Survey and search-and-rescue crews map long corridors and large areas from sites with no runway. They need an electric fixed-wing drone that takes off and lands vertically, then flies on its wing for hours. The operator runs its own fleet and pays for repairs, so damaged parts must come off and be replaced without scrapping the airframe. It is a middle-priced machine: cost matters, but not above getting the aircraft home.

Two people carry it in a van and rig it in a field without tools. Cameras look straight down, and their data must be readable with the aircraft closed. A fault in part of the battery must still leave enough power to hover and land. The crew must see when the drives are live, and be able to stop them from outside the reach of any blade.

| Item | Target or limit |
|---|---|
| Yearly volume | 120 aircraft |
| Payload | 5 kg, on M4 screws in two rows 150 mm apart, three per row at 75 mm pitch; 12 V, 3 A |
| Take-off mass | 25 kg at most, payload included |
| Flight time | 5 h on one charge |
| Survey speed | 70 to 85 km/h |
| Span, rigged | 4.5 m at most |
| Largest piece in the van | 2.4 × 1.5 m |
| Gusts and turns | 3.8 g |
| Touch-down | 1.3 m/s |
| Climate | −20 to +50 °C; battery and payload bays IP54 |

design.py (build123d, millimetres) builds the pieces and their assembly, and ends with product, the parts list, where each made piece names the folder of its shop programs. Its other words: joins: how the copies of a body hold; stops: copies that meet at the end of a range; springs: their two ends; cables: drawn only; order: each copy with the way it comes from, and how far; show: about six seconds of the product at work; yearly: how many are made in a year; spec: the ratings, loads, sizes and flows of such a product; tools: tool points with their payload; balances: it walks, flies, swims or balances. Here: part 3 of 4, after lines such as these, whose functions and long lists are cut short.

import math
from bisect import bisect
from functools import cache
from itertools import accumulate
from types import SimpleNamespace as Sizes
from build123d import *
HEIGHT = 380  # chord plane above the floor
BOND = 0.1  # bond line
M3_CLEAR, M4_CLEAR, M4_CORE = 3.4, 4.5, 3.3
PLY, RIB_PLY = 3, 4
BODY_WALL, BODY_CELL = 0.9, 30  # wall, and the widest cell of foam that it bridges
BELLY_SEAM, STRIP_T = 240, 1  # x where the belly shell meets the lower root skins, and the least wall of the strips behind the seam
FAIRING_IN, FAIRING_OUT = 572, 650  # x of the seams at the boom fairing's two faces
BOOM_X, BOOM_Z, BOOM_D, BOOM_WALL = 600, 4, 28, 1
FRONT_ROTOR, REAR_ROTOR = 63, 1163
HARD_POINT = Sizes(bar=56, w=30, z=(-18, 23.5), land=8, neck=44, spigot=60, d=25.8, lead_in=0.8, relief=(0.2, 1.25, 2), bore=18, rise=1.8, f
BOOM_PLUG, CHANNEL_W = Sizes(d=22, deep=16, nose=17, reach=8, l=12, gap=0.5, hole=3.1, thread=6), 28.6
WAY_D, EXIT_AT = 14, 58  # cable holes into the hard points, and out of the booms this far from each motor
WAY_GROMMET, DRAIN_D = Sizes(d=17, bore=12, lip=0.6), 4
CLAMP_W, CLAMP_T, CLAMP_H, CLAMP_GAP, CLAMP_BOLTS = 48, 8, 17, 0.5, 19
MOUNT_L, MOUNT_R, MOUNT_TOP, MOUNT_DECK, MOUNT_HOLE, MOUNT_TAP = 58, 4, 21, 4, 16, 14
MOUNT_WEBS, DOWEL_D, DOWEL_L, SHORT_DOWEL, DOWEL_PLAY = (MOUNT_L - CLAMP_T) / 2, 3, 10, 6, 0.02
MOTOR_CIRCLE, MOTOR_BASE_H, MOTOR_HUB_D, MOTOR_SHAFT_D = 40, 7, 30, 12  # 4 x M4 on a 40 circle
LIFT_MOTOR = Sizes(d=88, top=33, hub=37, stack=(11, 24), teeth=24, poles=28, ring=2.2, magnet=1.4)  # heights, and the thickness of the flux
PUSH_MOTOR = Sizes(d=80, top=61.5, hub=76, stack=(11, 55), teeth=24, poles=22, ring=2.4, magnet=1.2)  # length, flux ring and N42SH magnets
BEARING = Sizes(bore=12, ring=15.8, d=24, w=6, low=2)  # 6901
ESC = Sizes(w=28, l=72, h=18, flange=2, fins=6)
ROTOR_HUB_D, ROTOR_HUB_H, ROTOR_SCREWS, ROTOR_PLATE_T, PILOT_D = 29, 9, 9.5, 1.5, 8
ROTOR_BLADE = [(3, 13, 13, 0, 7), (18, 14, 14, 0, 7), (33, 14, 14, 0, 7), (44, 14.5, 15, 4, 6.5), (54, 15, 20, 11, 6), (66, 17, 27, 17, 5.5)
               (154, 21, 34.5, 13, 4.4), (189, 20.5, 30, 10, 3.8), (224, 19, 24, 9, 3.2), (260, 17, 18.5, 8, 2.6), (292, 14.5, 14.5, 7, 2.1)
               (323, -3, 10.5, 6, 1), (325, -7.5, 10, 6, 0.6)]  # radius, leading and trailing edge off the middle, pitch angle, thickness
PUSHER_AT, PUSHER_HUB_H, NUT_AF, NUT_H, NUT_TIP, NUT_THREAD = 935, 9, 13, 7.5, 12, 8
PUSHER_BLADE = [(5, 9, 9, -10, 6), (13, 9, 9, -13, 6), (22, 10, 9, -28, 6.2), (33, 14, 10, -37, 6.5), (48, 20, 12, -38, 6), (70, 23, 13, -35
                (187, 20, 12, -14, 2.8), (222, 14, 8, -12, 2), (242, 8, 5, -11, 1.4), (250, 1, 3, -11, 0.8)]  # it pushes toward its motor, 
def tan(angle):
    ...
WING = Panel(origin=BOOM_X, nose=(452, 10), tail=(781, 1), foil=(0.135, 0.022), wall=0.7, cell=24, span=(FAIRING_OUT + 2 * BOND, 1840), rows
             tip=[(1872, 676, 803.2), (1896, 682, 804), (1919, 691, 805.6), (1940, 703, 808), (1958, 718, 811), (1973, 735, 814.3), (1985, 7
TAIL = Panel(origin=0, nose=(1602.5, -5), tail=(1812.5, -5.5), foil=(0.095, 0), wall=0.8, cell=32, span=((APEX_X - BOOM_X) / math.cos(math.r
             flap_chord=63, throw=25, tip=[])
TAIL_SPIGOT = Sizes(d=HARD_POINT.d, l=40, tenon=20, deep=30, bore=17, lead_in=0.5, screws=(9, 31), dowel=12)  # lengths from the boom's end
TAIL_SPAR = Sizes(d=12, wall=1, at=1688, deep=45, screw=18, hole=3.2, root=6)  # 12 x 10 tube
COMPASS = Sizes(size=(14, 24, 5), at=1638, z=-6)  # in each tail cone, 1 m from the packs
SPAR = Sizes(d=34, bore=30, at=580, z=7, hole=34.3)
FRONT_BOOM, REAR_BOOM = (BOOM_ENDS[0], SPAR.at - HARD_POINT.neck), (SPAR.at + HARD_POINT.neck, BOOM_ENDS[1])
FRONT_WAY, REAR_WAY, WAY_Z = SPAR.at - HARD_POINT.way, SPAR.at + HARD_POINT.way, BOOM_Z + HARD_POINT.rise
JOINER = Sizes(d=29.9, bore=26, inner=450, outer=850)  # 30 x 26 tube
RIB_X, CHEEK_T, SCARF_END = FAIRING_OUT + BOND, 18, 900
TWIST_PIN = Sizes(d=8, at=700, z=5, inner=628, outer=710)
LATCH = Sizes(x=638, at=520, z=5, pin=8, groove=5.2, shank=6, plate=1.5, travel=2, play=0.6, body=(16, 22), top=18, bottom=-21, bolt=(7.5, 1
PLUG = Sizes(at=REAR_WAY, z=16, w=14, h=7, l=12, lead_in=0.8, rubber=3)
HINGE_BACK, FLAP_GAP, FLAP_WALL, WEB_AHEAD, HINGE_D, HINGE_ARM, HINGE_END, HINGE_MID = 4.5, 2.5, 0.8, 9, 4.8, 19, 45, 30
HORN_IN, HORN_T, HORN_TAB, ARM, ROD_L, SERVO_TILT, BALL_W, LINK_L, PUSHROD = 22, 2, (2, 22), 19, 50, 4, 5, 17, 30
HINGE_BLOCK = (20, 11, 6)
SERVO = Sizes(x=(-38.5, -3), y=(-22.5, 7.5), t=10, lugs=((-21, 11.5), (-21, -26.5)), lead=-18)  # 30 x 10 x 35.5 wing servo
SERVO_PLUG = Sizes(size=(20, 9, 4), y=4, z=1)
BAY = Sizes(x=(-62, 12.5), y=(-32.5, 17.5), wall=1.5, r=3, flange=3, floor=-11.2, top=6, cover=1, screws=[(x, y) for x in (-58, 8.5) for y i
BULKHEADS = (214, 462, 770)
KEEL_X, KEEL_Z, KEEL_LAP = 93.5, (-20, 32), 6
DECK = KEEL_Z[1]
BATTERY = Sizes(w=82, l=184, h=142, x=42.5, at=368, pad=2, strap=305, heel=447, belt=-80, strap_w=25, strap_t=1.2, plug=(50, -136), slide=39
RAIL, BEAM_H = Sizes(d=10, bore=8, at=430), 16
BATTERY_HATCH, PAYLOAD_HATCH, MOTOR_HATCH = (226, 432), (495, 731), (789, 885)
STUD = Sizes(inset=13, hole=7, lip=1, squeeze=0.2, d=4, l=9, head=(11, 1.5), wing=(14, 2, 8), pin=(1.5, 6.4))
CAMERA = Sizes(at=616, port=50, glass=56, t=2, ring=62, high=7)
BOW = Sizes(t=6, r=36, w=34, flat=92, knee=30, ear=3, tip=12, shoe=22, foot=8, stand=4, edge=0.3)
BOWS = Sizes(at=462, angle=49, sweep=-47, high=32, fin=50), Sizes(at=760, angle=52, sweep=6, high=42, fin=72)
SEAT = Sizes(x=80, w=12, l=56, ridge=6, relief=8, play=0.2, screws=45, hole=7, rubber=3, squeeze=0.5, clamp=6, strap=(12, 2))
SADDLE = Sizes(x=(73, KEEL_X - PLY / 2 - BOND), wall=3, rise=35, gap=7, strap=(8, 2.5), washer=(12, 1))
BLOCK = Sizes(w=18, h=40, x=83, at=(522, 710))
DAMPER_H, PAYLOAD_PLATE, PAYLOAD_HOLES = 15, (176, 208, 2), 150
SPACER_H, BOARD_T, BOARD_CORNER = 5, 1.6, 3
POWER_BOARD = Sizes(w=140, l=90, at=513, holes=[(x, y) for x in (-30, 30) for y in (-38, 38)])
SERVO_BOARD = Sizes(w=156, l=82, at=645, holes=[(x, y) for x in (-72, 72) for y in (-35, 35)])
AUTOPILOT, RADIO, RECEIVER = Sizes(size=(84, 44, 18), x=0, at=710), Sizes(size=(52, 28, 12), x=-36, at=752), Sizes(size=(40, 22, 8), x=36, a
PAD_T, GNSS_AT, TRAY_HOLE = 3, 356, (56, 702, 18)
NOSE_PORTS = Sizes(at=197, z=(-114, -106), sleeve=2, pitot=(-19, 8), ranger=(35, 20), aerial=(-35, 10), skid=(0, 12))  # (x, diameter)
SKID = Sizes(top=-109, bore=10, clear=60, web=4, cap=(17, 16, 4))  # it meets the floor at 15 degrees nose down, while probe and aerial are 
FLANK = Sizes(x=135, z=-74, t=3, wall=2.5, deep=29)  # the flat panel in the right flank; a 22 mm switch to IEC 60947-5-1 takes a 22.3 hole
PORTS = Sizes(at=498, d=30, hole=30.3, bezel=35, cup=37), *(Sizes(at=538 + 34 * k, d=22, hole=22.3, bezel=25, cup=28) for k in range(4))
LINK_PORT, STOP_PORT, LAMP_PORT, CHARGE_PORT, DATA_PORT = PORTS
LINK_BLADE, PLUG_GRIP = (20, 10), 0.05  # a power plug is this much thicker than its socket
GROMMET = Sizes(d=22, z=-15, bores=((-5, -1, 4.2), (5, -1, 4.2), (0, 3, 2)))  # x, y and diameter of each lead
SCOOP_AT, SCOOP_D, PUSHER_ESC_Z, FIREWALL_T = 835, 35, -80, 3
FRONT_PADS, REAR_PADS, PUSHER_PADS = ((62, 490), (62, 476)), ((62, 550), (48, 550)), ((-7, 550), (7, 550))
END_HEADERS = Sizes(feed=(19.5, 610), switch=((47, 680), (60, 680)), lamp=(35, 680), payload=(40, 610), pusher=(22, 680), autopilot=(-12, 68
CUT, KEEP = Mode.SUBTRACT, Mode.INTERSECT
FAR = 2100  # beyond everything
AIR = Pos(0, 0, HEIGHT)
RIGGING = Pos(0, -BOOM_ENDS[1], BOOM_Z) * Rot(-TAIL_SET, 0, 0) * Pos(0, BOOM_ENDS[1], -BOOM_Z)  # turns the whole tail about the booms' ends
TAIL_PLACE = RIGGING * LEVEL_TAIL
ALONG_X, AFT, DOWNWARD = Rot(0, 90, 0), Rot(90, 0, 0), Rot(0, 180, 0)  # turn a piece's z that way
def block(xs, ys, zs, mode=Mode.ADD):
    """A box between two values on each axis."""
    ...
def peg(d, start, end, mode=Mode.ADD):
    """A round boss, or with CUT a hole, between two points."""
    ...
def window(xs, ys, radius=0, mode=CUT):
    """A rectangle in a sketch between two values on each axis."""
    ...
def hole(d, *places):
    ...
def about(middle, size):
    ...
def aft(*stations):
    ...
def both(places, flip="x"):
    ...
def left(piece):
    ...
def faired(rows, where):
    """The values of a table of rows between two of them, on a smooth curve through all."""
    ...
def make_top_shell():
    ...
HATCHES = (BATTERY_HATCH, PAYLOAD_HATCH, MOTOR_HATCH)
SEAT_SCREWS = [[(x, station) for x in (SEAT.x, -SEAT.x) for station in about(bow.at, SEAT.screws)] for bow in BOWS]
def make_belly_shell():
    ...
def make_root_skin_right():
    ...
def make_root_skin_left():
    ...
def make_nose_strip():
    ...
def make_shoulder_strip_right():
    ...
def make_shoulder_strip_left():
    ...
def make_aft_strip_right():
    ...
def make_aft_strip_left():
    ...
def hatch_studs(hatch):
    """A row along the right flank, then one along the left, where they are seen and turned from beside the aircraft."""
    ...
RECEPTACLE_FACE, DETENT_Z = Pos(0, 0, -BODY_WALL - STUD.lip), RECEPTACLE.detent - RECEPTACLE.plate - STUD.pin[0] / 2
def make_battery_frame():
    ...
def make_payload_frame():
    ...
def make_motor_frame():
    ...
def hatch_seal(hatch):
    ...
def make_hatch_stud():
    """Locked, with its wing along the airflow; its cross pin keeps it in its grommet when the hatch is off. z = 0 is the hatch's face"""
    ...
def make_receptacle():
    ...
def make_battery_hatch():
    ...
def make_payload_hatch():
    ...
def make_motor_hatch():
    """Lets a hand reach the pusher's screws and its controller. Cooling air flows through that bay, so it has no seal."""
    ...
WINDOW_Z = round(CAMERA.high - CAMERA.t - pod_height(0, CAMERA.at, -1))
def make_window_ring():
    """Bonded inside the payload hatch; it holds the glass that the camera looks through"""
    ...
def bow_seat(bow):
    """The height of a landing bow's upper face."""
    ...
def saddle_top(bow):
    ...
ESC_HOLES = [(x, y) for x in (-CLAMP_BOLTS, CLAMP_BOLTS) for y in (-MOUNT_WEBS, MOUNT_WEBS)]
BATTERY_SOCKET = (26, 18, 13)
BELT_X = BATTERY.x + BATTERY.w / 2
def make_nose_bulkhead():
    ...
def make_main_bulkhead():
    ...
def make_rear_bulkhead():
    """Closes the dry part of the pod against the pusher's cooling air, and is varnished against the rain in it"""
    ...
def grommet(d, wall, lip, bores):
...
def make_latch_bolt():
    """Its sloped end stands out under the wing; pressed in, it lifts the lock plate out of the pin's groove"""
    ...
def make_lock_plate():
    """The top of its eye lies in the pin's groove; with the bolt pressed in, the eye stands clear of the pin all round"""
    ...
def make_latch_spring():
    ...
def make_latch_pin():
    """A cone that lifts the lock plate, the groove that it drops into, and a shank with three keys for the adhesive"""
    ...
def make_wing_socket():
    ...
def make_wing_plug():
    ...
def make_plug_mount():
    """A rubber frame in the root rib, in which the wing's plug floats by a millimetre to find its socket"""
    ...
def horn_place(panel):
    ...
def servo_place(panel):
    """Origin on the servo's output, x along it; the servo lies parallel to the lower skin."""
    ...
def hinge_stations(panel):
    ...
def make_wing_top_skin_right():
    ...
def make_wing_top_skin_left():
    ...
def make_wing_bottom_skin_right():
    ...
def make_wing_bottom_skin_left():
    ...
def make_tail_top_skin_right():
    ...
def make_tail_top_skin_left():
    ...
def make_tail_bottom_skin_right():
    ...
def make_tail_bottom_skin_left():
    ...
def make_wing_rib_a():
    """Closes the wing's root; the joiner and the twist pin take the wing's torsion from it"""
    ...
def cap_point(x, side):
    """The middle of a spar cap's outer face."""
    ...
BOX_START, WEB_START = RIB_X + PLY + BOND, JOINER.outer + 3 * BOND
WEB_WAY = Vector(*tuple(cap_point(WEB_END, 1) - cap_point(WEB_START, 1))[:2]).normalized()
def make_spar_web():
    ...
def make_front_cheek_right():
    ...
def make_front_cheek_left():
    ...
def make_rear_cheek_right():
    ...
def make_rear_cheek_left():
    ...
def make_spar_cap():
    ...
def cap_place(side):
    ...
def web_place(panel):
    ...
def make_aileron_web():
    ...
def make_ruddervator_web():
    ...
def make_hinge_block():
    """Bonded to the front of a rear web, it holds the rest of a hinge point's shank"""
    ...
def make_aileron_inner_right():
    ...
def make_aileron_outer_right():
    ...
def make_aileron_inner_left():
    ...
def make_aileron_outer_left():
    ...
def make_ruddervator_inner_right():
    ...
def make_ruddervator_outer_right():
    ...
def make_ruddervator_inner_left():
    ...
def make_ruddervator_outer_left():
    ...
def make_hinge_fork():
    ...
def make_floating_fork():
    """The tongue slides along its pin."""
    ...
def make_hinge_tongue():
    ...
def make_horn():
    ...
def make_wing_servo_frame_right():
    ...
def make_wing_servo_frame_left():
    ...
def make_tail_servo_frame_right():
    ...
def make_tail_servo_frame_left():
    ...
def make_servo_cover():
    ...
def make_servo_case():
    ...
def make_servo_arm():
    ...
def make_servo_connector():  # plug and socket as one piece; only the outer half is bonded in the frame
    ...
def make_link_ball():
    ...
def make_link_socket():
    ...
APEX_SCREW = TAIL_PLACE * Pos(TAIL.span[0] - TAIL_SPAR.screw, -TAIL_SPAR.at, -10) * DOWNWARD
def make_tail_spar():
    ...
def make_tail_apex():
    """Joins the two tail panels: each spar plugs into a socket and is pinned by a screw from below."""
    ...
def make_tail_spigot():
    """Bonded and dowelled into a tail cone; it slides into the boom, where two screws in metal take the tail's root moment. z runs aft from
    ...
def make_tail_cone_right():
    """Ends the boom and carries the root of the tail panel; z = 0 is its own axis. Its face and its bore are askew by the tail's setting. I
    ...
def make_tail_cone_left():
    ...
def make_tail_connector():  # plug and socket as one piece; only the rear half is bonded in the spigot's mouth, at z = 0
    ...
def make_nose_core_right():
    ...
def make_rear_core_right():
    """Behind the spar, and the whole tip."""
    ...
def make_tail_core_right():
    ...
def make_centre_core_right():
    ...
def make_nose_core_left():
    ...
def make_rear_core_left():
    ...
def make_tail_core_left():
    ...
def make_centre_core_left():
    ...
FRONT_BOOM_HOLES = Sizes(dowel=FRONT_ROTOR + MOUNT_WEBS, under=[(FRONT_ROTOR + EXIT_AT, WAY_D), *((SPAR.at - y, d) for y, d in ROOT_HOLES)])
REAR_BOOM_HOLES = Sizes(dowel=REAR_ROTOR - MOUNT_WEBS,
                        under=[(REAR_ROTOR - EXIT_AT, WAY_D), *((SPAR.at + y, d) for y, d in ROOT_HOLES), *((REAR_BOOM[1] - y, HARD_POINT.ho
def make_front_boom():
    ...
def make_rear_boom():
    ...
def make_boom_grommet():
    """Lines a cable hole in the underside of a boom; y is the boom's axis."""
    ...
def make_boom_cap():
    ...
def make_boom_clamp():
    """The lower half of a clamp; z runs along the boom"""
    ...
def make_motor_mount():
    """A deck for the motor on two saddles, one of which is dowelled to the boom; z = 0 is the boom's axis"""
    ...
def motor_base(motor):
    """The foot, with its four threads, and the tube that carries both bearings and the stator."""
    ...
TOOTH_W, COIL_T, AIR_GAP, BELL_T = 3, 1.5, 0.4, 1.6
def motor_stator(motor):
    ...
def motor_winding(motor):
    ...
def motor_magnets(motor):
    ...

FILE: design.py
def motor_bell(motor, pilot):
    """Flux ring, cap and shaft; the shaft's groove takes the circlip under the lower bearing."""
    r, shaft = motor.d / 2, MOTOR_SHAFT_D / 2
    with BuildPart() as part:
        with BuildSketch(Plane.XZ):
            Polygon((0, 0.4), (shaft, 0.4), (shaft, motor.top - 6), (BEARING.ring / 2, motor.top - 6), (BEARING.ring / 2, motor.top - 4), (r - BELL_T, motor.top - 3), (r - BELL_T, MOTOR_BASE_H + 1),
                    (r, MOTOR_BASE_H + 1), (r, motor.top - 1), (r - 1, motor.top), (MOTOR_HUB_D / 2 - 0.5, motor.top), (MOTOR_HUB_D / 2 - 0.5, motor.hub), (PILOT_D / 2, motor.hub),
                    (PILOT_D / 2, motor.hub + pilot), (0, motor.hub + pilot), align=None)
            window((r - motor.ring, r), motor.stack, mode=Mode.ADD)  # the ring is thicker behind the magnets
            window((shaft - 0.25, MOTOR_SHAFT_D), (BEARING.low - 1, BEARING.low))
        revolve(axis=Axis.Z)
    return part.part


def make_lift_bell():
    with BuildPart() as part:
        add(motor_bell(LIFT_MOTOR, 4))
        for y in (-ROTOR_SCREWS, ROTOR_SCREWS):
            peg(4, (0, y, LIFT_MOTOR.hub), (0, y, LIFT_MOTOR.hub - 7), CUT)
    return part.part


def make_pusher_bell():
    return motor_bell(PUSH_MOTOR, PUSHER_HUB_H + NUT_THREAD)


def make_bearing_outer():
    with BuildPart() as part:
        add(tube(BEARING.d, BEARING.d - 3.6, BEARING.w))
        with Locations((0, 0, BEARING.w / 2)), PolarLocations(BEARING.ring / 2 + 1.35, 10):
            Sphere(1.3)
    return part.part


def make_circlip():
    with BuildPart() as part:
        with BuildSketch():  # DIN 471, 12 x 1
            Circle(BEARING.ring / 2 - 0.4)
            hole(MOTOR_SHAFT_D - 0.5, (0, 0))
            window((0, BEARING.ring), (-1, 1))
        extrude(amount=1)
    return part.part


def make_controller():
    """z = 0 is its mounting face; supply and signal enter at -y."""
    with BuildPart() as part:
        with BuildSketch(Plane.XY.offset(-ESC.flange)):
            RectangleRounded(CLAMP_W, MOUNT_L, MOUNT_R)
            hole(M4_CLEAR, *ESC_HOLES)
        extrude(amount=ESC.flange)
        with BuildSketch():
            RectangleRounded(ESC.w, ESC.l, 4)
        extrude(amount=-ESC.h)
        with Locations((0, 0, -ESC.h)), GridLocations(ESC.w / (ESC.fins + 1), 0, ESC.fins, 1):
            Box(2, ESC.l, 7, mode=CUT)
    return part.part


def blade_section(radius, lead, trail, pitch, thickness):
    """At y = radius, for a blade that turns anticlockwise from above: the leading edge is at -x."""
    turns, slim = [k * math.pi / 6.5 for k in range(-6, 7)], 0.2 * min(abs(pitch) / 12, 1)
    shape = [((1 - math.cos(t)) / (1 - math.cos(turns[0])) * (lead + trail) - lead, math.sin(t) * (0.5 + slim * math.cos(t))) for t in turns]
    points = [(x, radius, z * thickness - x * tan(pitch)) for x, z in shape]
    return Wire([Edge.make_spline(points, parameters=turns), Edge.make_line(points[-1], points[0])])


def propeller(rows, hub_h, screws):
    radii = [r for (a, *_), (b, *_) in zip(rows, rows[1:]) for r in (a, (a + b) / 2)] + [rows[-1][0]]
    blade = Solid.make_loft([blade_section(r, *faired(rows, r)) for r in radii]).translate((0, 0, hub_h / 2))
    with BuildPart() as part:
        with PolarLocations(0, 2):
            add(blade)
        peg(ROTOR_HUB_D + 0.6, (0, 0, 0), (0, 0, hub_h))
        peg(PILOT_D + BOND, (0, 0, 0), (0, 0, hub_h), CUT)
        for y in screws:
            peg(4.3, (0, y, 0), (0, y, hub_h), CUT)
    return part.part


@cache
def make_rotor_anticlockwise():
    return propeller(ROTOR_BLADE, ROTOR_HUB_H, (-ROTOR_SCREWS, ROTOR_SCREWS))


def make_rotor_clockwise():
    return left(make_rotor_anticlockwise())


def make_pusher_propeller():
    return propeller(PUSHER_BLADE, PUSHER_HUB_H, ())


def make_rotor_plate():
    with BuildPart() as part:
        with BuildSketch():
            Circle(ROTOR_HUB_D / 2)
            hole(4.3, (0, -ROTOR_SCREWS), (0, ROTOR_SCREWS))
        extrude(amount=ROTOR_PLATE_T / 2, both=True)
    return part.part


def make_spinner_nut():
    with BuildPart() as part:
        with BuildSketch():
            RegularPolygon(NUT_AF / 2, 6, major_radius=False)
        extrude(amount=NUT_H)
        with Locations((0, 0, NUT_H)):
            Cone(NUT_AF / 2 - 0.5, 1, NUT_TIP - NUT_H, align=(Align.CENTER, Align.CENTER, Align.MIN))
        peg(PILOT_D, (0, 0, 0), (0, 0, NUT_THREAD + 0.7), CUT)
    return part.part


# ---------------------------------------------------------------- supply and avionics

def case(size, radius=3):
    """A unit that hangs from z = 0."""
    with BuildPart() as part:
        with BuildSketch():
            RectangleRounded(*size[:2], radius)
        extrude(amount=-size[2])
    return part.part


def make_battery():
    with BuildPart() as part:
        block(about(0, BATTERY.w), about(0, BATTERY.l), (-BATTERY.h, 0))
        fillet(part.edges().filter_by(Axis.Y), 5)
    return part.part


def make_battery_strap():
    """Threaded through the tray before the pod is closed; it stays there, and its ends hang open for the pack."""
    with BuildPart() as part:
        with BuildSketch(Plane.XZ):
            for grown, mode in ((BATTERY.strap_t, Mode.ADD), (0, CUT)):
                window(about(0, BATTERY.w + 2 * grown), (BATTERY_FLOOR - 5, DECK + PLY + grown), 0.5 + grown, mode)
            window((-FAR, FAR), (-FAR, BATTERY_FLOOR))
        extrude(amount=BATTERY.strap_w / 2, both=True)
    return part.part


def make_strap_buckle():
    """With the ends of the strap that it closes under a pack; z = 0 is the pack's underside."""
    with BuildPart() as part:
        block(about(0, BATTERY.w + 2 * BATTERY.strap_t), about(0, BATTERY.strap_w), (-BATTERY.strap_t, 0))
        block((-20, 20), about(0, BATTERY.strap_w + 6), (-6, -0.5))
    return part.part


def make_battery_belt():
    """Through two slots of the main bulkhead, which are reached from the payload bay, and round both packs; its buckle lies just above the hatch."""
    front, heel = about(BATTERY.at, BATTERY.l)
    over_strap = [(BELT_X + BATTERY.strap_t, -station) for station in about(BATTERY.strap, BATTERY.strap_w)]
    right = [(BELT_X, -front), *over_strap, (BELT_X, -heel), (BELT_X, -BULKHEADS[1] - PLY / 2)]
    with BuildPart() as part:
        with BuildSketch():
            taut = Polygon(*right[::-1], *((-x, y) for x, y in right), align=None)
            offset(amount=BATTERY.strap_t, kind=Kind.INTERSECTION)
            add(taut, mode=CUT)
        extrude(amount=BATTERY.strap_w / 2, both=True)
        block(about(BATTERY.x, 40), aft(front - 6, front - 0.5), about(0, BATTERY.strap_w + 6))  # cam buckle
    return part.part


def make_battery_socket():
    wide, long, high = BATTERY_SOCKET
    with BuildPart() as part:
        block(about(0, wide), (-long, 0), about(0, high))
        block(about(0, wide - 3), (-8, 0), about(0, high - 3), CUT)
    return part.part


def make_battery_plug():
    wide, _, high = BATTERY_SOCKET
    with BuildPart() as part:
        block(about(0, wide), (0, 10), about(0, high))
        block(about(0, wide - 3), (-8, 0), about(0, high - 3 + PLUG_GRIP))
    return part.part


def either_side(pads):
    return [[(way * x, station) for x, station in pads] for way in (1, -1)]


DRIVE_PADS = [*either_side(FRONT_PADS), *either_side(REAR_PADS), PUSHER_PADS]


def board(sizes):
    with BuildPart() as part:
        with BuildSketch():
            RectangleRounded(sizes.w, sizes.l, BOARD_CORNER)
            hole(3.2, *sizes.holes)
        extrude(amount=BOARD_T)
    return part.part


def make_power_board():
    return board(POWER_BOARD)


def make_servo_board():
    return board(SERVO_BOARD)


def make_autopilot():
    with BuildPart() as part:
        add(case((*AUTOPILOT.size[:2], AUTOPILOT.size[2] - 6)))
        add(case((38, 38, AUTOPILOT.size[2])))
    return part.part


def make_gnss_receiver():
    with BuildPart() as part:
        peg(60, (0, 0, 0), (0, 0, 16))
        fillet(part.edges().sort_by(Axis.Z)[-1], 8)
    return part.part


def make_pitot_probe():
    with BuildPart() as part:
        peg(NOSE_PORTS.pitot[1], (0, 0, 6), (0, 0, -84))
        peg(6, (0, 0, -79), (0, 125, -79))
        peg(1.5, (0, 95, -79), (0, 125, -79), CUT)
    return part.part


def make_rangefinder():
    with BuildPart() as part:
        peg(NOSE_PORTS.ranger[1], (0, 0, 0), (0, 0, -50))
        peg(NOSE_PORTS.ranger[1] + 3, (0, 0, 0), (0, 0, 6))
        with Locations((0, 0, -50)), GridLocations(9, 0, 2, 1):
            Cylinder(3.5, 3, mode=CUT)
    return part.part


def make_aerial():
    with BuildPart() as part:
        peg(NOSE_PORTS.aerial[1] + 3, (0, 0, 0), (0, 0, 6))
        peg(NOSE_PORTS.aerial[1], (0, 0, 0), (0, 0, -60))
        peg(6, (0, 0, -60), (0, 0, -125))
    return part.part


BEZEL_T = 3


def panel_unit(port):
    """A threaded body behind a bezel; z = 0 is the panel's face."""
    with BuildPart() as part:
        peg(port.d, (0, 0, -FLANK.deep), (0, 0, 0))
        peg(port.bezel, (0, 0, 0), (0, 0, BEZEL_T))
        chamfer(part.edges().sort_by(Axis.Z)[-1], 0.8)
    return part.part


def panel_nut(port):
    with BuildPart() as part:
        with BuildSketch():
            RegularPolygon(port.bezel / 2, 6, major_radius=False)
            hole(port.d, (0, 0))
        extrude(amount=BEZEL_T)
    return part.part


def make_link_holder():
    with BuildPart() as part:
        add(panel_unit(LINK_PORT))
        block(about(0, LINK_BLADE[0]), about(0, LINK_BLADE[1]), (5 - FLANK.deep, BEZEL_T), CUT)
    return part.part


def make_main_link():
    with BuildPart() as part:
        block(about(0, LINK_BLADE[0]), about(0, LINK_BLADE[1] + PLUG_GRIP), (5 - FLANK.deep, BEZEL_T))
        peg(LINK_PORT.d - 2, (0, 0, BEZEL_T), (0, 0, 18))
        with Locations((0, 0, 23)):
            Torus(9, 2, rotation=(90, 0, 0))
    return part.part


def make_arming_switch():
    with BuildPart() as part:
        add(panel_unit(STOP_PORT))
        peg(STOP_PORT.d - 4, (0, 0, BEZEL_T), (0, 0, 9))  # button
    return part.part


def make_armed_lamp():
    with BuildPart() as part:
        add(panel_unit(LAMP_PORT))
        peg(LAMP_PORT.d - 2, (0, 0, BEZEL_T), (0, 0, 16))  # lens
        fillet(part.edges().sort_by(Axis.Z)[-1], 7)
    return part.part


def capped_socket(port):
    with BuildPart() as part:
        add(panel_unit(port))
        peg(port.d, (0, 0, BEZEL_T), (0, 0, 12))  # cap
        block(about(0, port.d - 4), about(0, 3), (12, 18))
    return part.part


def make_damper():
    with BuildPart() as part:
        peg(DAMPER_H, (0, 0, 0), (0, 0, -DAMPER_H))
        peg(4, (0, 0, 0), (0, 0, 8))
        peg(4, (0, 0, -DAMPER_H), (0, 0, 5 - DAMPER_H), CUT)
    return part.part


# ---------------------------------------------------------------- standard parts

def screw(d, length, head_d, head_h, key, dome=0.0):
    with BuildPart() as part:
        peg(head_d, (0, 0, 0), (0, 0, head_h))
        chamfer(part.edges().sort_by(Axis.Z)[-1], dome or head_h / 10)
        peg(d, (0, 0, 0), (0, 0, -length))
        with BuildSketch(Plane.XY.offset(head_h)):
            RegularPolygon(key / 2, 6, major_radius=False)
        extrude(amount=-head_h * 0.55, mode=CUT)
    return part.part


def cap_screw(d, length):  # ISO 4762
    return screw(d, length, *{2: (3.8, 2, 1.5), 3: (5.5, 3, 2.5), 4: (7, 4, 3)}[d])


def button_screw(d, length):  # ISO 7380
    return screw(d, length, *{3: (5.7, 1.65, 2, 1.2), 4: (7.6, 2.2, 2.5, 1.6)}[d])


def tapping_screw(d, length):
    return screw(d, length, *{2.2: (4.2, 1.8, 1.5, 0.7), 2.9: (5.5, 2.4, 2, 0.9)}[d])


def nut(d):  # ISO 4032 M2, ISO 10511 M3 and M4
    flats, body, height = {2: (4, 1.6, 1.6), 3: (5.5, 2.4, 4), 4: (7, 3.2, 5)}[d]
    with BuildPart() as part:
        with BuildSketch():
            RegularPolygon(flats / 2, 6, major_radius=False)
        extrude(amount=body)
        peg(flats - 0.4, (0, 0, 0), (0, 0, height))
        peg(d, (0, 0, 0), (0, 0, height), CUT)
    return part.part


def insert(d, length):
    with BuildPart() as part:
        peg(d + 1, (0, 0, 0), (0, 0, -length))
        peg(d, (0, 0, 0), (0, 0, -length), CUT)
    return part.part


def make_pushrod():
    with BuildPart() as part:
        peg(2, (0, 0, 0), (0, 0, -PUSHROD))
    return part.part


# ---------------------------------------------------------------- places: the right side first, then the left

def athwart(station, x=0, z=0):
    return Pos(x, -station, z) * AFT


def lengthwise(x):
    return Plane.YZ.offset(x).location


def spanwise(x, station, z):
    return Pos(x, -station, z) * ALONG_X


def on_surfaces(places, flip="x"):
    """Right aileron, right ruddervator, left aileron, left ruddervator."""
    return both([frame * place for panel, frame in ((WING, Pos()), (TAIL, TAIL_PLACE)) for place in places(panel)], flip)


def arm_place(panel):
    return horn_place(panel) * Pos(0, ROD_L, 0)


def link_ends(panel, x, turn=ALONG_X):
    """At the horn's eye and at the servo arm's."""
    return [place * Pos(x, 0, -ARM) * turn for place in (horn_place(panel), arm_place(panel))]


BALL_X = HORN_T + BALL_W / 2
HATCH_POINTS = [place for hatch in HATCHES for place in hatch_studs(hatch)]
BOW_PLACES = [Pos(0, -bow.at, bow_seat(bow) - BOW.t / 2) for bow in BOWS]
BOW_SEATS = [Pos(x, -bow.at, bow_seat(bow)) for bow in BOWS for x in (SEAT.x, -SEAT.x)]
BOW_BOLTS = [[Pos(x, -station, bow_seat(bow) - SEAT_DROP - SEAT.clamp) * DOWNWARD for x, station in screws] for bow, screws in zip(BOWS, SEAT_SCREWS)]
BOW_NUTS = [Pos(x, -station, saddle_top(bow)) for bow, screws in zip(BOWS, SEAT_SCREWS) for x, station in screws]
FEET = [foot for bow, place in zip(BOWS, BOW_PLACES) for foot in both([place * knee(bow) * Pos(leg_length(bow), -bow.sweep, 0)], "y")]
BOARDS = [Pos(0, -sizes.at, DECK - SPACER_H) * DOWNWARD for sizes in (POWER_BOARD, SERVO_BOARD)]
PAYLOAD_SOCKET = Pos(END_HEADERS.payload[0], -528, PLATE_TOP - PAYLOAD_PLATE[2] - PLUG.h / 2) * Rot(0, 0, 90)
PLUG_AT = BULKHEADS[1] - 9
BATTERY_PLUGS = both([Pos(BATTERY.plug[0], -PLUG_AT, BATTERY.plug[1])])
FLANKS = [spanwise(FLANK.x, port.at, FLANK.z) for port in PORTS]
PACKS = [Pos(x, 0, 0) for x in (BATTERY.x, -BATTERY.x)]
PUSHER = athwart(PUSHER_AT)
PUSHER_ESC = Pos(0, -BULKHEADS[2] - PLY / 2, PUSHER_ESC_Z) * Rot(-90, 0, 0)
BOOMS = both([Pos(BOOM_X, 0, BOOM_Z)])
HARD_POINTS = both([BOOMS[0] * Pos(0, -SPAR.at, 0)], "y")
SPIGOTS = both([HARD_POINTS[0] * Rot(0, 0, turn) * athwart(SPIGOT_END) for turn in (180, 0)])  # z out of each mouth: front right, rear right, front left, rear left
BUSHES = both([spanwise(FAIRING_IN, station, WAY_Z) for station in (FRONT_WAY, REAR_WAY)])
BOOM_WAYS = both([BOOMS[0] * Pos(0, -holes.under[0][0], 0) for holes in (FRONT_BOOM_HOLES, REAR_BOOM_HOLES)])
LIFTS = both([Pos(BOOM_X, -station, BOOM_Z) * Rot(0, 0, turn) for station, turn in ((FRONT_ROTOR, 0), (REAR_ROTOR, 180))])  # front right, rear right, front left, rear left
LIFT_MOTORS = [place * Pos(0, 0, MOUNT_TOP) for place in LIFTS]
ROTORS = [place * Pos(0, 0, LIFT_MOTOR.hub) for place in LIFT_MOTORS]
CLAMPS = [place * athwart(y) for place in LIFTS for y in (-MOUNT_WEBS, MOUNT_WEBS)]
BOOM_BOLTS = [place * Pos(0, end * y, -BOOM_D / 2) * DOWNWARD for place in both([HARD_POINTS[0]]) for end in (1, -1) for y in HARD_POINT.screws]
LATCHES = both([Pos(LATCH.x, -LATCH.at, LATCH.z)])
SPAR_WEB = Plane((WEB_START, cap_point(WEB_START, 1).Y, 0), x_dir=WEB_WAY, z_dir=WEB_WAY.cross(Vector(0, 0, 1))).location
TAILS = both([TAIL_PLACE])
BOOM_TAILS = [place * athwart(REAR_BOOM[1]) for place in BOOMS]
CONNECTOR_AT = REAR_BOOM[1] - TAIL_SPIGOT.l  # its front half and its catch stand out of the spigot
UNDERNEATH = Pos(0, -BOOM_D / 2, 0) * AFT  # a screw's head under a boom, where z runs along the boom and y up
HINGES = on_surfaces(lambda panel: [panel.at_hinge(x) for x in hinge_stations(panel)])
FLOATING = [place for k, place in enumerate(HINGES) if k % 3 != 1]
SERVO_BAYS = on_surfaces(lambda panel: [servo_place(panel)])
BALLS = on_surfaces(lambda panel: link_ends(panel, BALL_X))


def bearings(motor):
    return Pos(0, 0, BEARING.low), Pos(0, 0, motor.top - 6 - BEARING.w)


if __name__ == "__main__":
    keel, root_rib, tray_beam, battery_pad, tray_block = make_keel(), make_root_rib(), make_tray_beam(), make_battery_pad(), make_tray_block()
    foot, damper, battery, strap, battery_socket, battery_plug = make_foot(), make_damper(), make_battery(), make_battery_strap(), make_battery_socket(), make_battery_plug()
    hard_point, boom_socket, boom_plug, bush = make_hard_point(), make_boom_socket(), make_boom_plug(), tube(WAY_D, WAY_GROMMET.bore, BOOM_X - HARD_POINT.bore / 2 - FAIRING_IN)
    front_boom, rear_boom, boom_cap, clamp, mount, controller = make_front_boom(), make_rear_boom(), make_boom_cap(), make_boom_clamp(), make_motor_mount(), make_controller()
    base, stator, winding, magnets, bell = *(part(LIFT_MOTOR) for part in (motor_base, motor_stator, motor_winding, motor_magnets)), make_lift_bell()
    outer_ring, inner_ring, circlip = make_bearing_outer(), tube(BEARING.ring, BEARING.bore, BEARING.w), make_circlip()
    anticlockwise, clockwise, rotor_plate = make_rotor_anticlockwise(), make_rotor_clockwise(), make_rotor_plate()
    latch_housing, latch_bolt, lock_plate, latch_spring, latch_pin, dowel = make_latch_housing(), make_latch_bolt(), make_lock_plate(), make_latch_spring(), make_latch_pin(), tube(2, 0, 20)
    socket, plug, plug_mount, connector, servo_connector, compass = make_wing_socket(), make_wing_plug(), make_plug_mount(), make_tail_connector(), make_servo_connector(), case(COMPASS.size, 2)
    wing_rib, hinge_block, mount_dowel, small_nut = make_wing_rib_a(), make_hinge_block(), tube(DOWEL_D, 0, DOWEL_L, 0.3), panel_nut(STOP_PORT)
    spar_web, spar_cap, aileron_web, ruddervator_web, tail_spar = make_spar_web(), make_spar_cap(), make_aileron_web(), make_ruddervator_web(), make_tail_spar()
    joiner = tube(JOINER.d, JOINER.bore, JOINER.outer - JOINER.inner, 1)
    latch_tube, twist_pin = tube(LATCH.pin, LATCH.shank, TWIST_PIN.outer - RIB_X), tube(TWIST_PIN.d, 0, TWIST_PIN.outer - TWIST_PIN.inner, 1)
    fork, tongue, horn, servo, servo_arm, servo_cover = make_hinge_fork(), make_hinge_tongue(), make_horn(), make_servo_case(), make_servo_arm(), make_servo_cover()
    ball, ball_socket, pushrod = make_link_ball(), make_link_socket(), make_pushrod()
    floating_fork, tail_spigot, short_dowel, buckle = make_floating_fork(), make_tail_spigot(), tube(DOWEL_D, 0, SHORT_DOWEL, 0.3), make_strap_buckle()
    stud, receptacle, stud_grommet = make_hatch_stud(), make_receptacle(), grommet(STUD.hole, BODY_WALL, STUD.lip, [(0, 0, STUD.d)])
    m2x10, m3x16, m4x12, m4x30, m4x55, m4x65 = (cap_screw(*size) for size in ((2, 10), (3, 16), (4, 12), (4, 30), (4, 55), (4, 65)))
    m3x6, m4x6, m4x10, m4x16 = (button_screw(*size) for size in ((3, 6), (4, 6), (4, 10), (4, 16)))
    small_tapping, long_tapping, m4_insert = tapping_screw(2.2, 6.5), tapping_screw(2.9, 19), insert(4, 8)
    m2_nut, m3_nut, m4_nut = map(nut, (2, 3, 4))
    bow_clamp, bow_rubber, bow_washer = make_bow_clamp(), make_bow_rubber(), tube(SADDLE.washer[0], 4.3, SADDLE.washer[1])
    spacer, boom_grommet = tube(6, 3.2, SPACER_H), make_boom_grommet()

    assembly = Compound(children=[
        AIR * make_belly_shell(),  # Belly shell-1
        AIR * make_top_shell(),  # Top shell-1
        AIR * make_root_skin_right(),  # Root skin right-1
        AIR * make_root_skin_left(),  # Root skin left-1
        AIR * make_nose_strip(),  # Nose strip-1
        AIR * make_shoulder_strip_right(),  # Shoulder strip right-1
        AIR * make_shoulder_strip_left(),  # Shoulder strip left-1
        AIR * make_aft_strip_right(),  # Aft strip right-1
        AIR * make_aft_strip_left(),  # Aft strip left-1
        AIR * make_battery_hatch(),  # Battery hatch-1
        AIR * make_payload_hatch(),  # Payload hatch-1
        AIR * make_motor_hatch(),  # Motor hatch-1
        AIR * make_window_ring(),  # Window ring-1
        AIR * Pos(0, -CAMERA.at, WINDOW_Z) * tube(CAMERA.glass, 0, CAMERA.t),  # Camera window-1
        AIR * make_battery_frame(),  # Battery frame-1
        AIR * make_payload_frame(),  # Payload frame-1
        AIR * make_motor_frame(),  # Motor frame-1
        AIR * hatch_seal(BATTERY_HATCH),  # Battery hatch seal-1
        AIR * hatch_seal(PAYLOAD_HATCH),  # Payload hatch seal-1
        *[AIR * place * RECEPTACLE_FACE * receptacle for place in HATCH_POINTS],  # Receptacle
        *[AIR * place * Pos(0, 0, -BODY_WALL / 2) * stud_grommet for place in HATCH_POINTS],  # Stud grommet
        *[AIR * place * stud for place in HATCH_POINTS],  # Hatch stud
        AIR * make_air_scoop(),  # Air scoop-1
        AIR * athwart(BULKHEADS[0]) * make_nose_bulkhead(),  # Nose bulkhead-1

        AIR * athwart(BULKHEADS[1]) * make_main_bulkhead(),  # Main bulkhead-1
        AIR * athwart(BULKHEADS[2]) * make_rear_bulkhead(),  # Rear bulkhead-1
        AIR * athwart(BULKHEADS[2], 0, GROMMET.z) * grommet(GROMMET.d, PLY, 2, GROMMET.bores),  # Grommet-1
        AIR * athwart(PUSHER_AT - FIREWALL_T / 2) * make_firewall(),  # Firewall-1
        AIR * make_firewall_ring(),  # Firewall ring-1
        *[AIR * lengthwise(x) * keel for x in (KEEL_X, -KEEL_X)],  # Keel
        *[AIR * lengthwise(x) * root_rib for x in (BELLY_SEAM, -BELLY_SEAM)],  # Root rib
        AIR * make_centre_core_right(),  # Centre core right-1
        AIR * make_centre_core_left(),  # Centre core left-1
        AIR * spanwise(-FAIRING_OUT, SPAR.at, SPAR.z) * tube(SPAR.d, SPAR.bore, 2 * FAIRING_OUT, 1),  # Centre spar-1
        AIR * make_front_saddle(),  # Front saddle-1
        AIR * make_rear_saddle(),  # Rear saddle-1
        AIR * make_front_seat(),  # Front seat-1
        AIR * make_rear_seat(),  # Rear seat-1
        AIR * BOW_PLACES[0] * make_front_bow(),  # Front bow-1
        AIR * BOW_PLACES[1] * make_rear_bow(),  # Rear bow-1
        *[AIR * place * foot for place in FEET],  # Foot
        *[AIR * place * Pos(0, 0, -BOW.t - SEAT.rubber / 2) * bow_rubber for place in BOW_SEATS],  # Bow rubber
        *[AIR * place * Pos(0, 0, -SEAT_DROP - SEAT.clamp / 2) * bow_clamp for place in BOW_SEATS],  # Bow clamp
        *[AIR * place * m4x55 for place in BOW_BOLTS[0]],  # Bow screw
        *[AIR * place * m4x65 for place in BOW_BOLTS[1]],  # Long bow screw
        *[AIR * place * bow_washer for place in BOW_NUTS],  # Bow washer
        *[AIR * place * Pos(0, 0, SADDLE.washer[1]) * m4_nut for place in BOW_NUTS],  # Bow nut
        AIR * Pos(NOSE_PORTS.skid[0], -NOSE_PORTS.at, SKID_END) * tube(NOSE_PORTS.skid[1], SKID.bore, SKID.top - SKID_END),  # Nose skid-1
        AIR * Pos(NOSE_PORTS.skid[0], -NOSE_PORTS.at, SKID_END) * make_skid_cap(),  # Skid cap-1

        AIR * Pos(0, 0, DECK + PLY / 2) * make_battery_tray(),  # Battery tray-1
        *[AIR * athwart(station, 0, DECK + PLY) * tray_beam for station in BEAMS],  # Tray beam
        *[AIR * place * Pos(0, -station, DECK - BATTERY.pad / 2) * battery_pad for place in PACKS for station in (BATTERY.strap, BATTERY.heel)],  # Battery pad
        AIR * spanwise(-TRAY_W / 2, RAIL.at, RAIL_Z) * tube(RAIL.d, RAIL.bore, TRAY_W),  # Battery rail-1
        *[AIR * place * Pos(0, -BATTERY.at, BATTERY_TOP) * battery for place in PACKS],  # Battery
        *[AIR * place * Pos(0, -BATTERY.strap, 0) * strap for place in PACKS],  # Battery strap
        *[AIR * place * Pos(0, -BATTERY.strap, BATTERY_FLOOR) * buckle for place in PACKS],  # Strap buckle
        AIR * Pos(0, 0, BATTERY.belt) * make_battery_belt(),  # Battery belt-1
        *[AIR * place * battery_socket for place in BATTERY_PLUGS],  # Battery socket
        *[AIR * place * battery_plug for place in BATTERY_PLUGS],  # Battery plug
        AIR * make_port_block(),  # Port block-1
        AIR * FLANKS[0] * make_link_holder(),  # Link holder-1
        AIR * FLANKS[0] * make_main_link(),  # Main link-1
        AIR * FLANKS[1] * make_arming_switch(),  # Arming switch-1
        AIR * FLANKS[2] * make_armed_lamp(),  # Armed lamp-1
        AIR * FLANKS[3] * capped_socket(CHARGE_PORT),  # Charge socket-1
        AIR * FLANKS[4] * capped_socket(DATA_PORT),  # Data socket-1
        AIR * FLANKS[0] * Pos(0, 0, -FLANK.t) * DOWNWARD * panel_nut(LINK_PORT),  # Holder nut-1
        *[AIR * place * Pos(0, 0, -FLANK.t) * DOWNWARD * small_nut for place in FLANKS[1:]],  # Panel nut

        AIR * Pos(0, 0, DECK + PLY / 2) * make_avionics_tray(),  # Avionics tray-1
        *[AIR * Pos(x, y, DECK) * tray_block for x, y in BLOCKS],  # Tray block
        AIR * BOARDS[0] * make_power_board(),  # Power board-1
        AIR * BOARDS[1] * make_servo_board(),  # Servo board-1
        *[AIR * Pos(x, y, DECK - SPACER_H) * spacer for x, y in BOARD_HOLES],  # Board spacer
        *[AIR * Pos(x, y, DECK + PLY) * m3x16 for x, y in BOARD_HOLES],  # Board screw
        *[AIR * Pos(x, y, DECK - SPACER_H - BOARD_T) * DOWNWARD * m3_nut for x, y in BOARD_HOLES],  # Board nut
        AIR * Pos(AUTOPILOT.x, -AUTOPILOT.at, DECK) * case((*AUTOPILOT.size[:2], PAD_T)),  # Autopilot pad-1
        AIR * Pos(AUTOPILOT.x, -AUTOPILOT.at, DECK - PAD_T) * make_autopilot(),  # Autopilot-1
        AIR * Pos(RADIO.x, -RADIO.at, DECK) * case(RADIO.size),  # Telemetry radio-1
        AIR * Pos(RECEIVER.x, -RECEIVER.at, DECK) * case(RECEIVER.size),  # Pilot receiver-1
        AIR * Pos(0, -GNSS_AT, DECK + PLY) * make_gnss_receiver(),  # Satellite receiver-1
        AIR * make_sensor_bracket(),  # Sensor bracket-1
        AIR * Pos(NOSE_PORTS.pitot[0], -NOSE_PORTS.at, NOSE_PORTS.z[1]) * make_pitot_probe(),  # Pitot probe-1
        AIR * Pos(NOSE_PORTS.ranger[0], -NOSE_PORTS.at, NOSE_PORTS.z[1]) * make_rangefinder(),  # Rangefinder-1
        AIR * Pos(NOSE_PORTS.aerial[0], -NOSE_PORTS.at, NOSE_PORTS.z[1]) * make_aerial(),  # Aerial-1

        *[AIR * Pos(x, y, DECK - BLOCK.h) * DOWNWARD * m4_insert for x, y in BLOCKS],  # Damper insert
        *[AIR * Pos(x, y, DECK - BLOCK.h) * damper for x, y in BLOCKS],  # Damper
        AIR * Pos(0, -PLATE_AT, PLATE_TOP - PAYLOAD_PLATE[2] / 2) * make_payload_plate(),  # Payload plate-1
        *[AIR * Pos(x, y, PLATE_TOP - PAYLOAD_PLATE[2]) * DOWNWARD * m4x6 for x, y in BLOCKS],  # Payload screw
        AIR * PAYLOAD_SOCKET * socket,  # Payload socket-1

        AIR * PUSHER * motor_base(PUSH_MOTOR),  # Pusher base-1
        AIR * PUSHER * motor_stator(PUSH_MOTOR),  # Pusher stator-1
        AIR * PUSHER * motor_winding(PUSH_MOTOR),  # Pusher winding-1
        AIR * PUSHER * motor_magnets(PUSH_MOTOR),  # Pusher magnets-1
        AIR * PUSHER * make_pusher_bell(),  # Pusher bell-1
        *[AIR * PUSHER * seat * outer_ring for seat in bearings(PUSH_MOTOR)],  # Pusher bearing outer ring
        *[AIR * PUSHER * seat * inner_ring for seat in bearings(PUSH_MOTOR)],  # Pusher bearing inner ring
        AIR * PUSHER * Pos(0, 0, BEARING.low - 1) * circlip,  # Pusher circlip-1
        AIR * PUSHER * Pos(0, 0, PUSH_MOTOR.hub) * Rot(0, 0, 90) * make_pusher_propeller(),  # Pusher propeller-1
        AIR * PUSHER * Pos(0, 0, PUSH_MOTOR.hub + PUSHER_HUB_H) * make_spinner_nut(),  # Spinner nut-1
        *[AIR * PUSHER * Pos(x, y, -FIREWALL_T) * DOWNWARD * m4x10 for x, y in MOTOR_HOLES],  # Pusher screw
        AIR * PUSHER_ESC * controller,  # Pusher controller-1
        *[AIR * PUSHER_ESC * Pos(x, y, -ESC.flange) * DOWNWARD * m4x12 for x, y in ESC_HOLES],  # Controller screw
        *[AIR * PUSHER_ESC * Pos(x, y, PLY) * m4_nut for x, y in ESC_HOLES],  # Controller nut

        AIR * make_boom_fairing_right(),  # Boom fairing right-1
        AIR * make_boom_fairing_left(),  # Boom fairing left-1
        *[AIR * place * latch_housing for place in LATCHES],  # Latch housing
        *[AIR * place * latch_bolt for place in LATCHES],  # Latch bolt
        *[AIR * place * lengthwise(0) * lock_plate for place in LATCHES],  # Lock plate
        *[AIR * place * Pos(0, 0, LATCH.seat) * latch_spring for place in LATCHES],  # Latch spring
        *[AIR * place * athwart(-10, 0, LATCH.dowel) * dowel for place in LATCHES],  # Latch dowel
        *[AIR * place * socket for place in both([Pos(FAIRING_OUT, -PLUG.at, PLUG.z)], "y")],  # Wing socket
        *[AIR * place * hard_point for place in HARD_POINTS],  # Hard point
        *[AIR * place * bush for place in BUSHES],  # Cable bush
        *[AIR * place * boom_socket for place in SPIGOTS],  # Boom socket
        *[AIR * place * Pos(0, 0, BOOM_PLUG.gap) * boom_plug for place in SPIGOTS],  # Boom plug
        *[AIR * place * athwart(0, 0, HARD_POINT.dowel - SPIGOT_END) * Pos(0, 0, -SOCKET_DOWEL - SHORT_DOWEL) * short_dowel for place in SPIGOTS],  # Socket dowel
        *[AIR * place * Pos(0, 0, PLUG_SCREW - SPIGOT_END) * UNDERNEATH * m3x6 for place in SPIGOTS],  # Plug screw
        *[AIR * place * front_boom for place in BOOMS],  # Front boom
        *[AIR * place * rear_boom for place in BOOMS],  # Rear boom
        *[AIR * place * boom_grommet for place in BOOM_WAYS],  # Boom grommet
        *[AIR * place * athwart(FRONT_BOOM[0]) * DOWNWARD * boom_cap for place in BOOMS],  # Boom cap
        *[AIR * place * clamp for place in CLAMPS],  # Boom clamp
        *[AIR * place * m4x6 for place in BOOM_BOLTS],  # Boom screw

        *[AIR * place * mount for place in LIFTS],  # Motor mount
        *[AIR * place * Pos(0, -MOUNT_WEBS, MOUNT_TOP - DOWEL_L) * mount_dowel for place in LIFTS],  # Mount dowel
        *[AIR * place * Pos(0, 0, -CLAMP_H) * controller for place in LIFTS],  # Lift controller
        *[AIR * place * Pos(x, y, -CLAMP_H - ESC.flange) * DOWNWARD * m4x30 for place in LIFTS for x, y in ESC_HOLES],  # Mount screw
        *[AIR * place * Pos(x, y, -MOUNT_DECK) * DOWNWARD * m4x10 for place in LIFT_MOTORS for x, y in MOTOR_HOLES],  # Motor screw
        *[AIR * place * base for place in LIFT_MOTORS],  # Lift base
        *[AIR * place * stator for place in LIFT_MOTORS],  # Lift stator
        *[AIR * place * winding for place in LIFT_MOTORS],  # Lift winding
        *[AIR * place * magnets for place in LIFT_MOTORS],  # Lift magnets
        *[AIR * place * bell for place in LIFT_MOTORS],  # Lift bell
        *[AIR * place * seat * outer_ring for place in LIFT_MOTORS for seat in bearings(LIFT_MOTOR)],  # Lift bearing outer ring
        *[AIR * place * seat * inner_ring for place in LIFT_MOTORS for seat in bearings(LIFT_MOTOR)],  # Lift bearing inner ring
        *[AIR * place * Pos(0, 0, BEARING.low - 1) * circlip for place in LIFT_MOTORS],  # Lift circlip
        *[AIR * ROTORS[k] * anticlockwise for k in (0, 3)],  # Anticlockwise rotor
        *[AIR * ROTORS[k] * clockwise for k in (1, 2)],  # Clockwise rotor
        *[AIR * place * Pos(0, 0, ROTOR_HUB_H + ROTOR_PLATE_T / 2) * rotor_plate for place in ROTORS],  # Rotor plate
        *[AIR * place * Pos(0, y, ROTOR_HUB_H + ROTOR_PLATE_T) * m4x16 for place in ROTORS for y in (-ROTOR_SCREWS, ROTOR_SCREWS)],  # Rotor screw

        AIR * make_wing_top_skin_right(),  # Wing top skin right-1
        AIR * make_wing_top_skin_left(),  # Wing top skin left-1
        AIR * make_wing_bottom_skin_right(),  # Wing bottom skin right-1
        AIR * make_wing_bottom_skin_left(),  # Wing bottom skin left-1
        AIR * make_nose_core_right(),  # Nose core right-1
        AIR * make_nose_core_left(),  # Nose core left-1
        AIR * make_rear_core_right(),  # Rear core right-1
        AIR * make_rear_core_left(),  # Rear core left-1
        *[AIR * place * wing_rib for place in both([lengthwise(RIB_X + PLY / 2)], "z")],  # Wing rib A
        AIR * athwart(SPAR.at) * make_front_cheek_right(),  # Front cheek right-1
        AIR * athwart(SPAR.at) * make_front_cheek_left(),  # Front cheek left-1
        AIR * athwart(SPAR.at) * make_rear_cheek_right(),  # Rear cheek right-1
        AIR * athwart(SPAR.at) * make_rear_cheek_left(),  # Rear cheek left-1
        *[AIR * place * spar_web for place in both([SPAR_WEB], "z")],  # Spar web
        *[AIR * place * spar_cap for place in both([cap_place(-1), cap_place(1)], "y")],  # Spar cap
        *[AIR * place * aileron_web for place in both([web_place(WING)], "z")],  # Aileron web
        *[AIR * place * joiner for place in both([spanwise(JOINER.inner, SPAR.at, SPAR.z)])],  # Wing joiner
        *[AIR * place * latch_tube for place in both([spanwise(RIB_X, LATCH.at, LATCH.z)])],  # Latch tube
        *[AIR * place * latch_pin for place in both([spanwise(LATCH.x, LATCH.at, LATCH.z)])],  # Latch pin
        *[AIR * place * twist_pin for place in both([spanwise(TWIST_PIN.inner, TWIST_PIN.at, TWIST_PIN.z)])],  # Twist pin
        *[AIR * place * plug for place in both([Pos(RIB_X, -PLUG.at, PLUG.z)], "y")],  # Wing plug
        *[AIR * place * plug_mount for place in both([lengthwise(RIB_X + PLY / 2) * Pos(-PLUG.at, PLUG.z)])],  # Plug mount
        AIR * make_aileron_inner_right(),  # Aileron inner right-1
        AIR * make_aileron_outer_right(),  # Aileron outer right-1
        AIR * make_aileron_inner_left(),  # Aileron inner left-1
        AIR * make_aileron_outer_left(),  # Aileron outer left-1
        AIR * SERVO_BAYS[0] * make_wing_servo_frame_right(),  # Wing servo frame right-1
        AIR * SERVO_BAYS[2] * make_wing_servo_frame_left(),  # Wing servo frame left-1

        AIR * TAILS[0] * make_tail_top_skin_right(),  # Tail top skin right-1
        AIR * TAILS[1] * make_tail_top_skin_left(),  # Tail top skin left-1
        AIR * TAILS[0] * make_tail_bottom_skin_right(),  # Tail bottom skin right-1
        AIR * TAILS[1] * make_tail_bottom_skin_left(),  # Tail bottom skin left-1
        AIR * TAILS[0] * make_tail_core_right(),  # Tail core right-1
        AIR * TAILS[1] * make_tail_core_left(),  # Tail core left-1
        *[AIR * place * ruddervator_web for place in both([TAIL_PLACE * web_place(TAIL)], "z")],  # Ruddervator web
        *[AIR * place * tail_spar for place in both([TAIL_PLACE * spanwise(TAIL.span[0] - TAIL_SPAR.deep, TAIL_SPAR.at, 0)])],  # Tail spar
        AIR * RIGGING * make_tail_apex(),  # Tail apex-1
        *[AIR * place * long_tapping for place in both([APEX_SCREW])],  # Apex screw
        AIR * RIGGING * BOOMS[0] * make_tail_cone_right(),  # Tail cone right-1
        AIR * RIGGING * BOOMS[1] * make_tail_cone_left(),  # Tail cone left-1
        *[AIR * place * tail_spigot for place in BOOM_TAILS],  # Tail spigot
        *[AIR * place * Pos(0, 0, TAIL_SPIGOT.dowel) * UNDERNEATH * Pos(0, 0, -SHORT_DOWEL - 1) * short_dowel for place in BOOM_TAILS],  # Cone dowel
        *[AIR * place * Pos(0, 0, -z) * UNDERNEATH * m4x6 for place in BOOM_TAILS for z in TAIL_SPIGOT.screws],  # Cone screw
        *[AIR * place * Pos(0, 0, -TAIL_SPIGOT.l) * connector for place in BOOM_TAILS],  # Tail connector
        *[AIR * RIGGING * place * Pos(0, -COMPASS.at, COMPASS.z) * DOWNWARD * compass for place in BOOMS],  # Compass
        AIR * TAILS[0] * make_ruddervator_inner_right(),  # Ruddervator inner right-1
        AIR * TAILS[0] * make_ruddervator_outer_right(),  # Ruddervator outer right-1
        AIR * TAILS[1] * make_ruddervator_inner_left(),  # Ruddervator inner left-1
        AIR * TAILS[1] * make_ruddervator_outer_left(),  # Ruddervator outer left-1
        AIR * SERVO_BAYS[1] * make_tail_servo_frame_right(),  # Tail servo frame right-1
        AIR * SERVO_BAYS[3] * make_tail_servo_frame_left(),  # Tail servo frame left-1

        *[AIR * place * Pos(0, WEB_AHEAD + PLY + HINGE_BLOCK[2] / 2, 0) * AFT * hinge_block for place in HINGES],  # Hinge block
        *[AIR * place * fork for place in HINGES[1::3]],  # Hinge fork
        *[AIR * place * tongue for place in HINGES[1::3]],  # Hinge tongue
        *[AIR * place * floating_fork for place in FLOATING],  # Floating fork
        *[AIR * place * tongue for place in FLOATING],  # Floating tongue
        *[AIR * place * horn for place in on_surfaces(lambda panel: [horn_place(panel) * lengthwise(HORN_T / 2)], "z")],  # Horn
        *[AIR * place * servo for place in on_surfaces(lambda panel: [servo_place(panel)], "z")],  # Servo
        *[AIR * place * servo_arm for place in on_surfaces(lambda panel: [arm_place(panel)], "y")],  # Servo arm
        *[AIR * place * servo_connector for place in on_surfaces(lambda panel: [servo_place(panel) * Pos(BAY.x[0], SERVO_PLUG.y, SERVO_PLUG.z)], "y")],  # Servo connector
        *[AIR * place * small_tapping for place in on_surfaces(lambda panel: [servo_place(panel) * Pos(x, y, -1) * DOWNWARD for x, y in SERVO.lugs])],  # Servo screw
        *[AIR * place * servo_cover for place in on_surfaces(lambda panel: [servo_place(panel) * Pos(0, 0, BAY.floor - BAY.cover / 2)], "z")],  # Servo cover
        *[AIR * place * small_tapping for place in on_surfaces(lambda panel: [servo_place(panel) * Pos(x, y, BAY.floor - BAY.cover) * DOWNWARD for x, y in BAY.screws])],  # Cover screw
        *[AIR * place * ball for place in BALLS],  # Link ball
        *[AIR * place * Rot(0, 0, 180 * k) * ball_socket for k, place in enumerate(BALLS)],  # Link socket
        *[AIR * place * athwart((PUSHROD - ROD_L) / 2) * pushrod for place in BALLS[::2]],  # Pushrod
        *[AIR * place * Pos(0, 0, BALL_W / 2) * m2x10 for place in BALLS],  # Link screw
        *[AIR * place * Pos(0, 0, -BALL_X) * DOWNWARD * m2_nut for place in BALLS],  # Link nut
    ])


# ---------------------------------------------------------------- the product

def world(point):
    return [round(c, 3) for c in Vector(point) + (0, 0, HEIGHT)]


def way(place, direction=(0, 0, 1)):
    """A direction of a place's own, in the aircraft."""
    return [round(c, 5) for c in (place * Pos(direction)).position - place.position]


def nth(name, k=0, count=1):
    """The copies that belong to the k-th of several like units, which have that many each."""
    return [f"{name}-{k * count + n + 1}" for n in range(count)]


def every(name, count):
    return nth(name, 0, count)


def made(material, finish, *names):
    return {name: {"folder": name.lower().replace(" ", "_"), "material": material, "finish": finish} for name in names}


def handed(*names):
    return [f"{name} {side}" for name in names for side in SIDES]


def bought(title, finish, material, grams, **more):
    return {"bought": title, "finish": finish, "material": material, "grams": grams, **more}


def standard(title, *names):
    return {name: {"bought": title} for name in names}


def thread(d, pitch, start, end, male=False):
    return {"male": male, "d": d, "pitch": pitch, "from": list(start), "to": list(end)}


def panel_thread(port, pitch):
    return [thread(port.d, pitch, (0, 0, -1), (0, 0, -14), True)]


def motor_pieces(kind, title, grams, bell_threads):
    base_threads = [thread(4, 0.7, (x, y, 0), (x, y, MOTOR_BASE_H)) for x, y in MOTOR_HOLES]
    return {f"{kind} base": bought(title, MOTOR_BLACK, "aluminium", grams[0], threads=base_threads), f"{kind} stator": bought(title, "steel", "steel", grams[1]),
            f"{kind} winding": bought(title, "copper", "copper", grams[2]), f"{kind} magnets": bought(title, "nickel", "steel", grams[3]),
            f"{kind} bell": bought(title, MOTOR_BLACK, "steel", grams[4], threads=bell_threads), f"{kind} bearing outer ring": bought(title, "steel", "steel", 7),
            f"{kind} bearing inner ring": bought(title, "steel", "steel", 4), f"{kind} circlip": bought(title, "blackened steel", "steel", 0.5)}


def motor_fixed(kind, k):
    return [*nth(f"{kind} base", k), *nth(f"{kind} stator", k), *nth(f"{kind} winding", k), *nth(f"{kind} bearing outer ring", k, 2)]


def motor_turning(kind, k):
    return [*nth(f"{kind} bell", k), *nth(f"{kind} magnets", k), *nth(f"{kind} bearing inner ring", k, 2), *nth(f"{kind} circlip", k)]


UP, DOWN, FORE, BACK = [0, 0, 1], [0, 0, -1], [0, 1, 0], [0, -1, 0]
SIDES = ("right", "left")
LIFT_NAMES = ("front right rotor", "rear right rotor", "front left rotor", "rear left rotor")
ROTOR_COPIES = ("Anticlockwise rotor-1", "Clockwise rotor-1", "Clockwise rotor-2", "Anticlockwise rotor-2")
BOW_COPIES = ("Front bow-1", "Rear bow-1")
SURFACES = [Sizes(name=f"{side} {flap.lower()}", panel=panel, inner=f"{flap} inner {side}-1", outer=f"{flap} outer {side}-1", web=f"{flap} web-{n + 1}", frame=f"{kind} servo frame {side}-1",
                  skins=(f"{kind} bottom skin {side}-1", f"{kind} top skin {side}-1"), out=1 - 2 * n)
            for n, side in enumerate(SIDES) for kind, flap, panel in (("Wing", "Aileron", WING), ("Tail", "Ruddervator", TAIL))]
FRAMES = ("Battery frame", "Payload frame", "Motor frame")
STRIPS = ["Nose strip", *handed("Shoulder strip", "Aft strip")]
WHITE, BLACK, MOTOR_BLACK, CARBON = "#e2e5e1 paint", "#0d1117 paint", "#262626 paint", "#2b2c2b plastic"
SERVO_NAME, HINGE_NAME, LINK_NAME = "wing servo 30 x 10 x 35.5, 7.4 V, 0.9 N m, steel gears", "pinned hinge point 4.8 mm", "ball link M2"
FLOATING_NAME, STUD_NAME = "pinned hinge point 4.8 mm with a wide fork", "winged quarter-turn stud 4 mm, captive in its sealing grommet"

PIECES = {
    **made("ASA", WHITE, "Belly shell", "Top shell", "Battery hatch", "Payload hatch", "Motor hatch", *handed("Root skin", "Wing top skin", "Wing bottom skin", "Tail top skin", "Tail bottom skin")),
    **made("plywood", "birch", "Nose bulkhead", "Main bulkhead", "Rear bulkhead", "Keel", "Root rib", "Battery tray", "Tray beam", "Avionics tray", "Spar web",
           "Aileron web", "Ruddervator web", "Wing rib A", "Hinge block", *handed("Front cheek", "Rear cheek")),
    **made("foam", "#e2e5e1 plastic", *handed("Centre core", "Nose core", "Rear core", "Tail core")),

    **made("PA12", "#d9d9d4 plastic", *FRAMES, "Window ring", "Firewall ring", "Air scoop", "Front saddle", "Rear saddle", "Front seat", "Rear seat", "Tray block", "Port block",
           "Sensor bracket", "Latch housing", "Latch bolt", *STRIPS, *handed("Wing servo frame", "Tail servo frame")),
    **made("PA12", WHITE, "Tail apex", *handed("Boom fairing", "Tail cone")),
    **made("PA12", BLACK, *handed("Aileron inner", "Aileron outer", "Ruddervator inner", "Ruddervator outer")),
    **made("aluminium 7075-T6", WHITE, "Front boom", "Rear boom"),
    **made("aluminium 7075-T6", "aluminium", "Tail spar"),
    **made("aluminium 7075-T6", "black anodised aluminium", "Front bow", "Rear bow", "Bow clamp", "Hard point", "Tail spigot"),
    **made("aluminium 6061-T6", "aluminium", "Firewall", "Payload plate"),
    **made("aluminium 6061-T6", WHITE, "Servo cover", "Boom cap"),
    **made("aluminium 6061-T6", "black anodised aluminium", "Boom clamp", "Motor mount", "Rotor plate"),
    **made("stainless steel 304", "stainless steel", "Lock plate", "Latch spring"),
    **made("stainless steel 303", "stainless steel", "Latch pin"),
    **made("phenolic laminate", "#1c1c1c plastic", "Horn"),
    **made("rubber EPDM", "black rubber", "Battery pad", "Plug mount", "Bow rubber"),
    **made("FR4", "green plastic", "Power board", "Servo board"),
    **motor_pieces("Lift", "brushless outrunner motor 88 mm, 160 rpm/V, 44 V 2.4 kW, 40 A continuous, with Hall sensor", (55, 145, 85, 45, 98),
                   [thread(4, 0.7, (0, y, LIFT_MOTOR.hub), (0, y, LIFT_MOTOR.hub - 7)) for y in (-ROTOR_SCREWS, ROTOR_SCREWS)]),
    **motor_pieces("Pusher", "brushless outrunner motor 80 mm, 180 rpm/V, 44 V 2.4 kW, 42 A continuous", (60, 235, 130, 65, 113),
                   [thread(PILOT_D, 1.25, (0, 0, PUSH_MOTOR.hub + PUSHER_HUB_H - 2), (0, 0, PUSH_MOTOR.hub + PUSHER_HUB_H + NUT_THREAD), True)]),
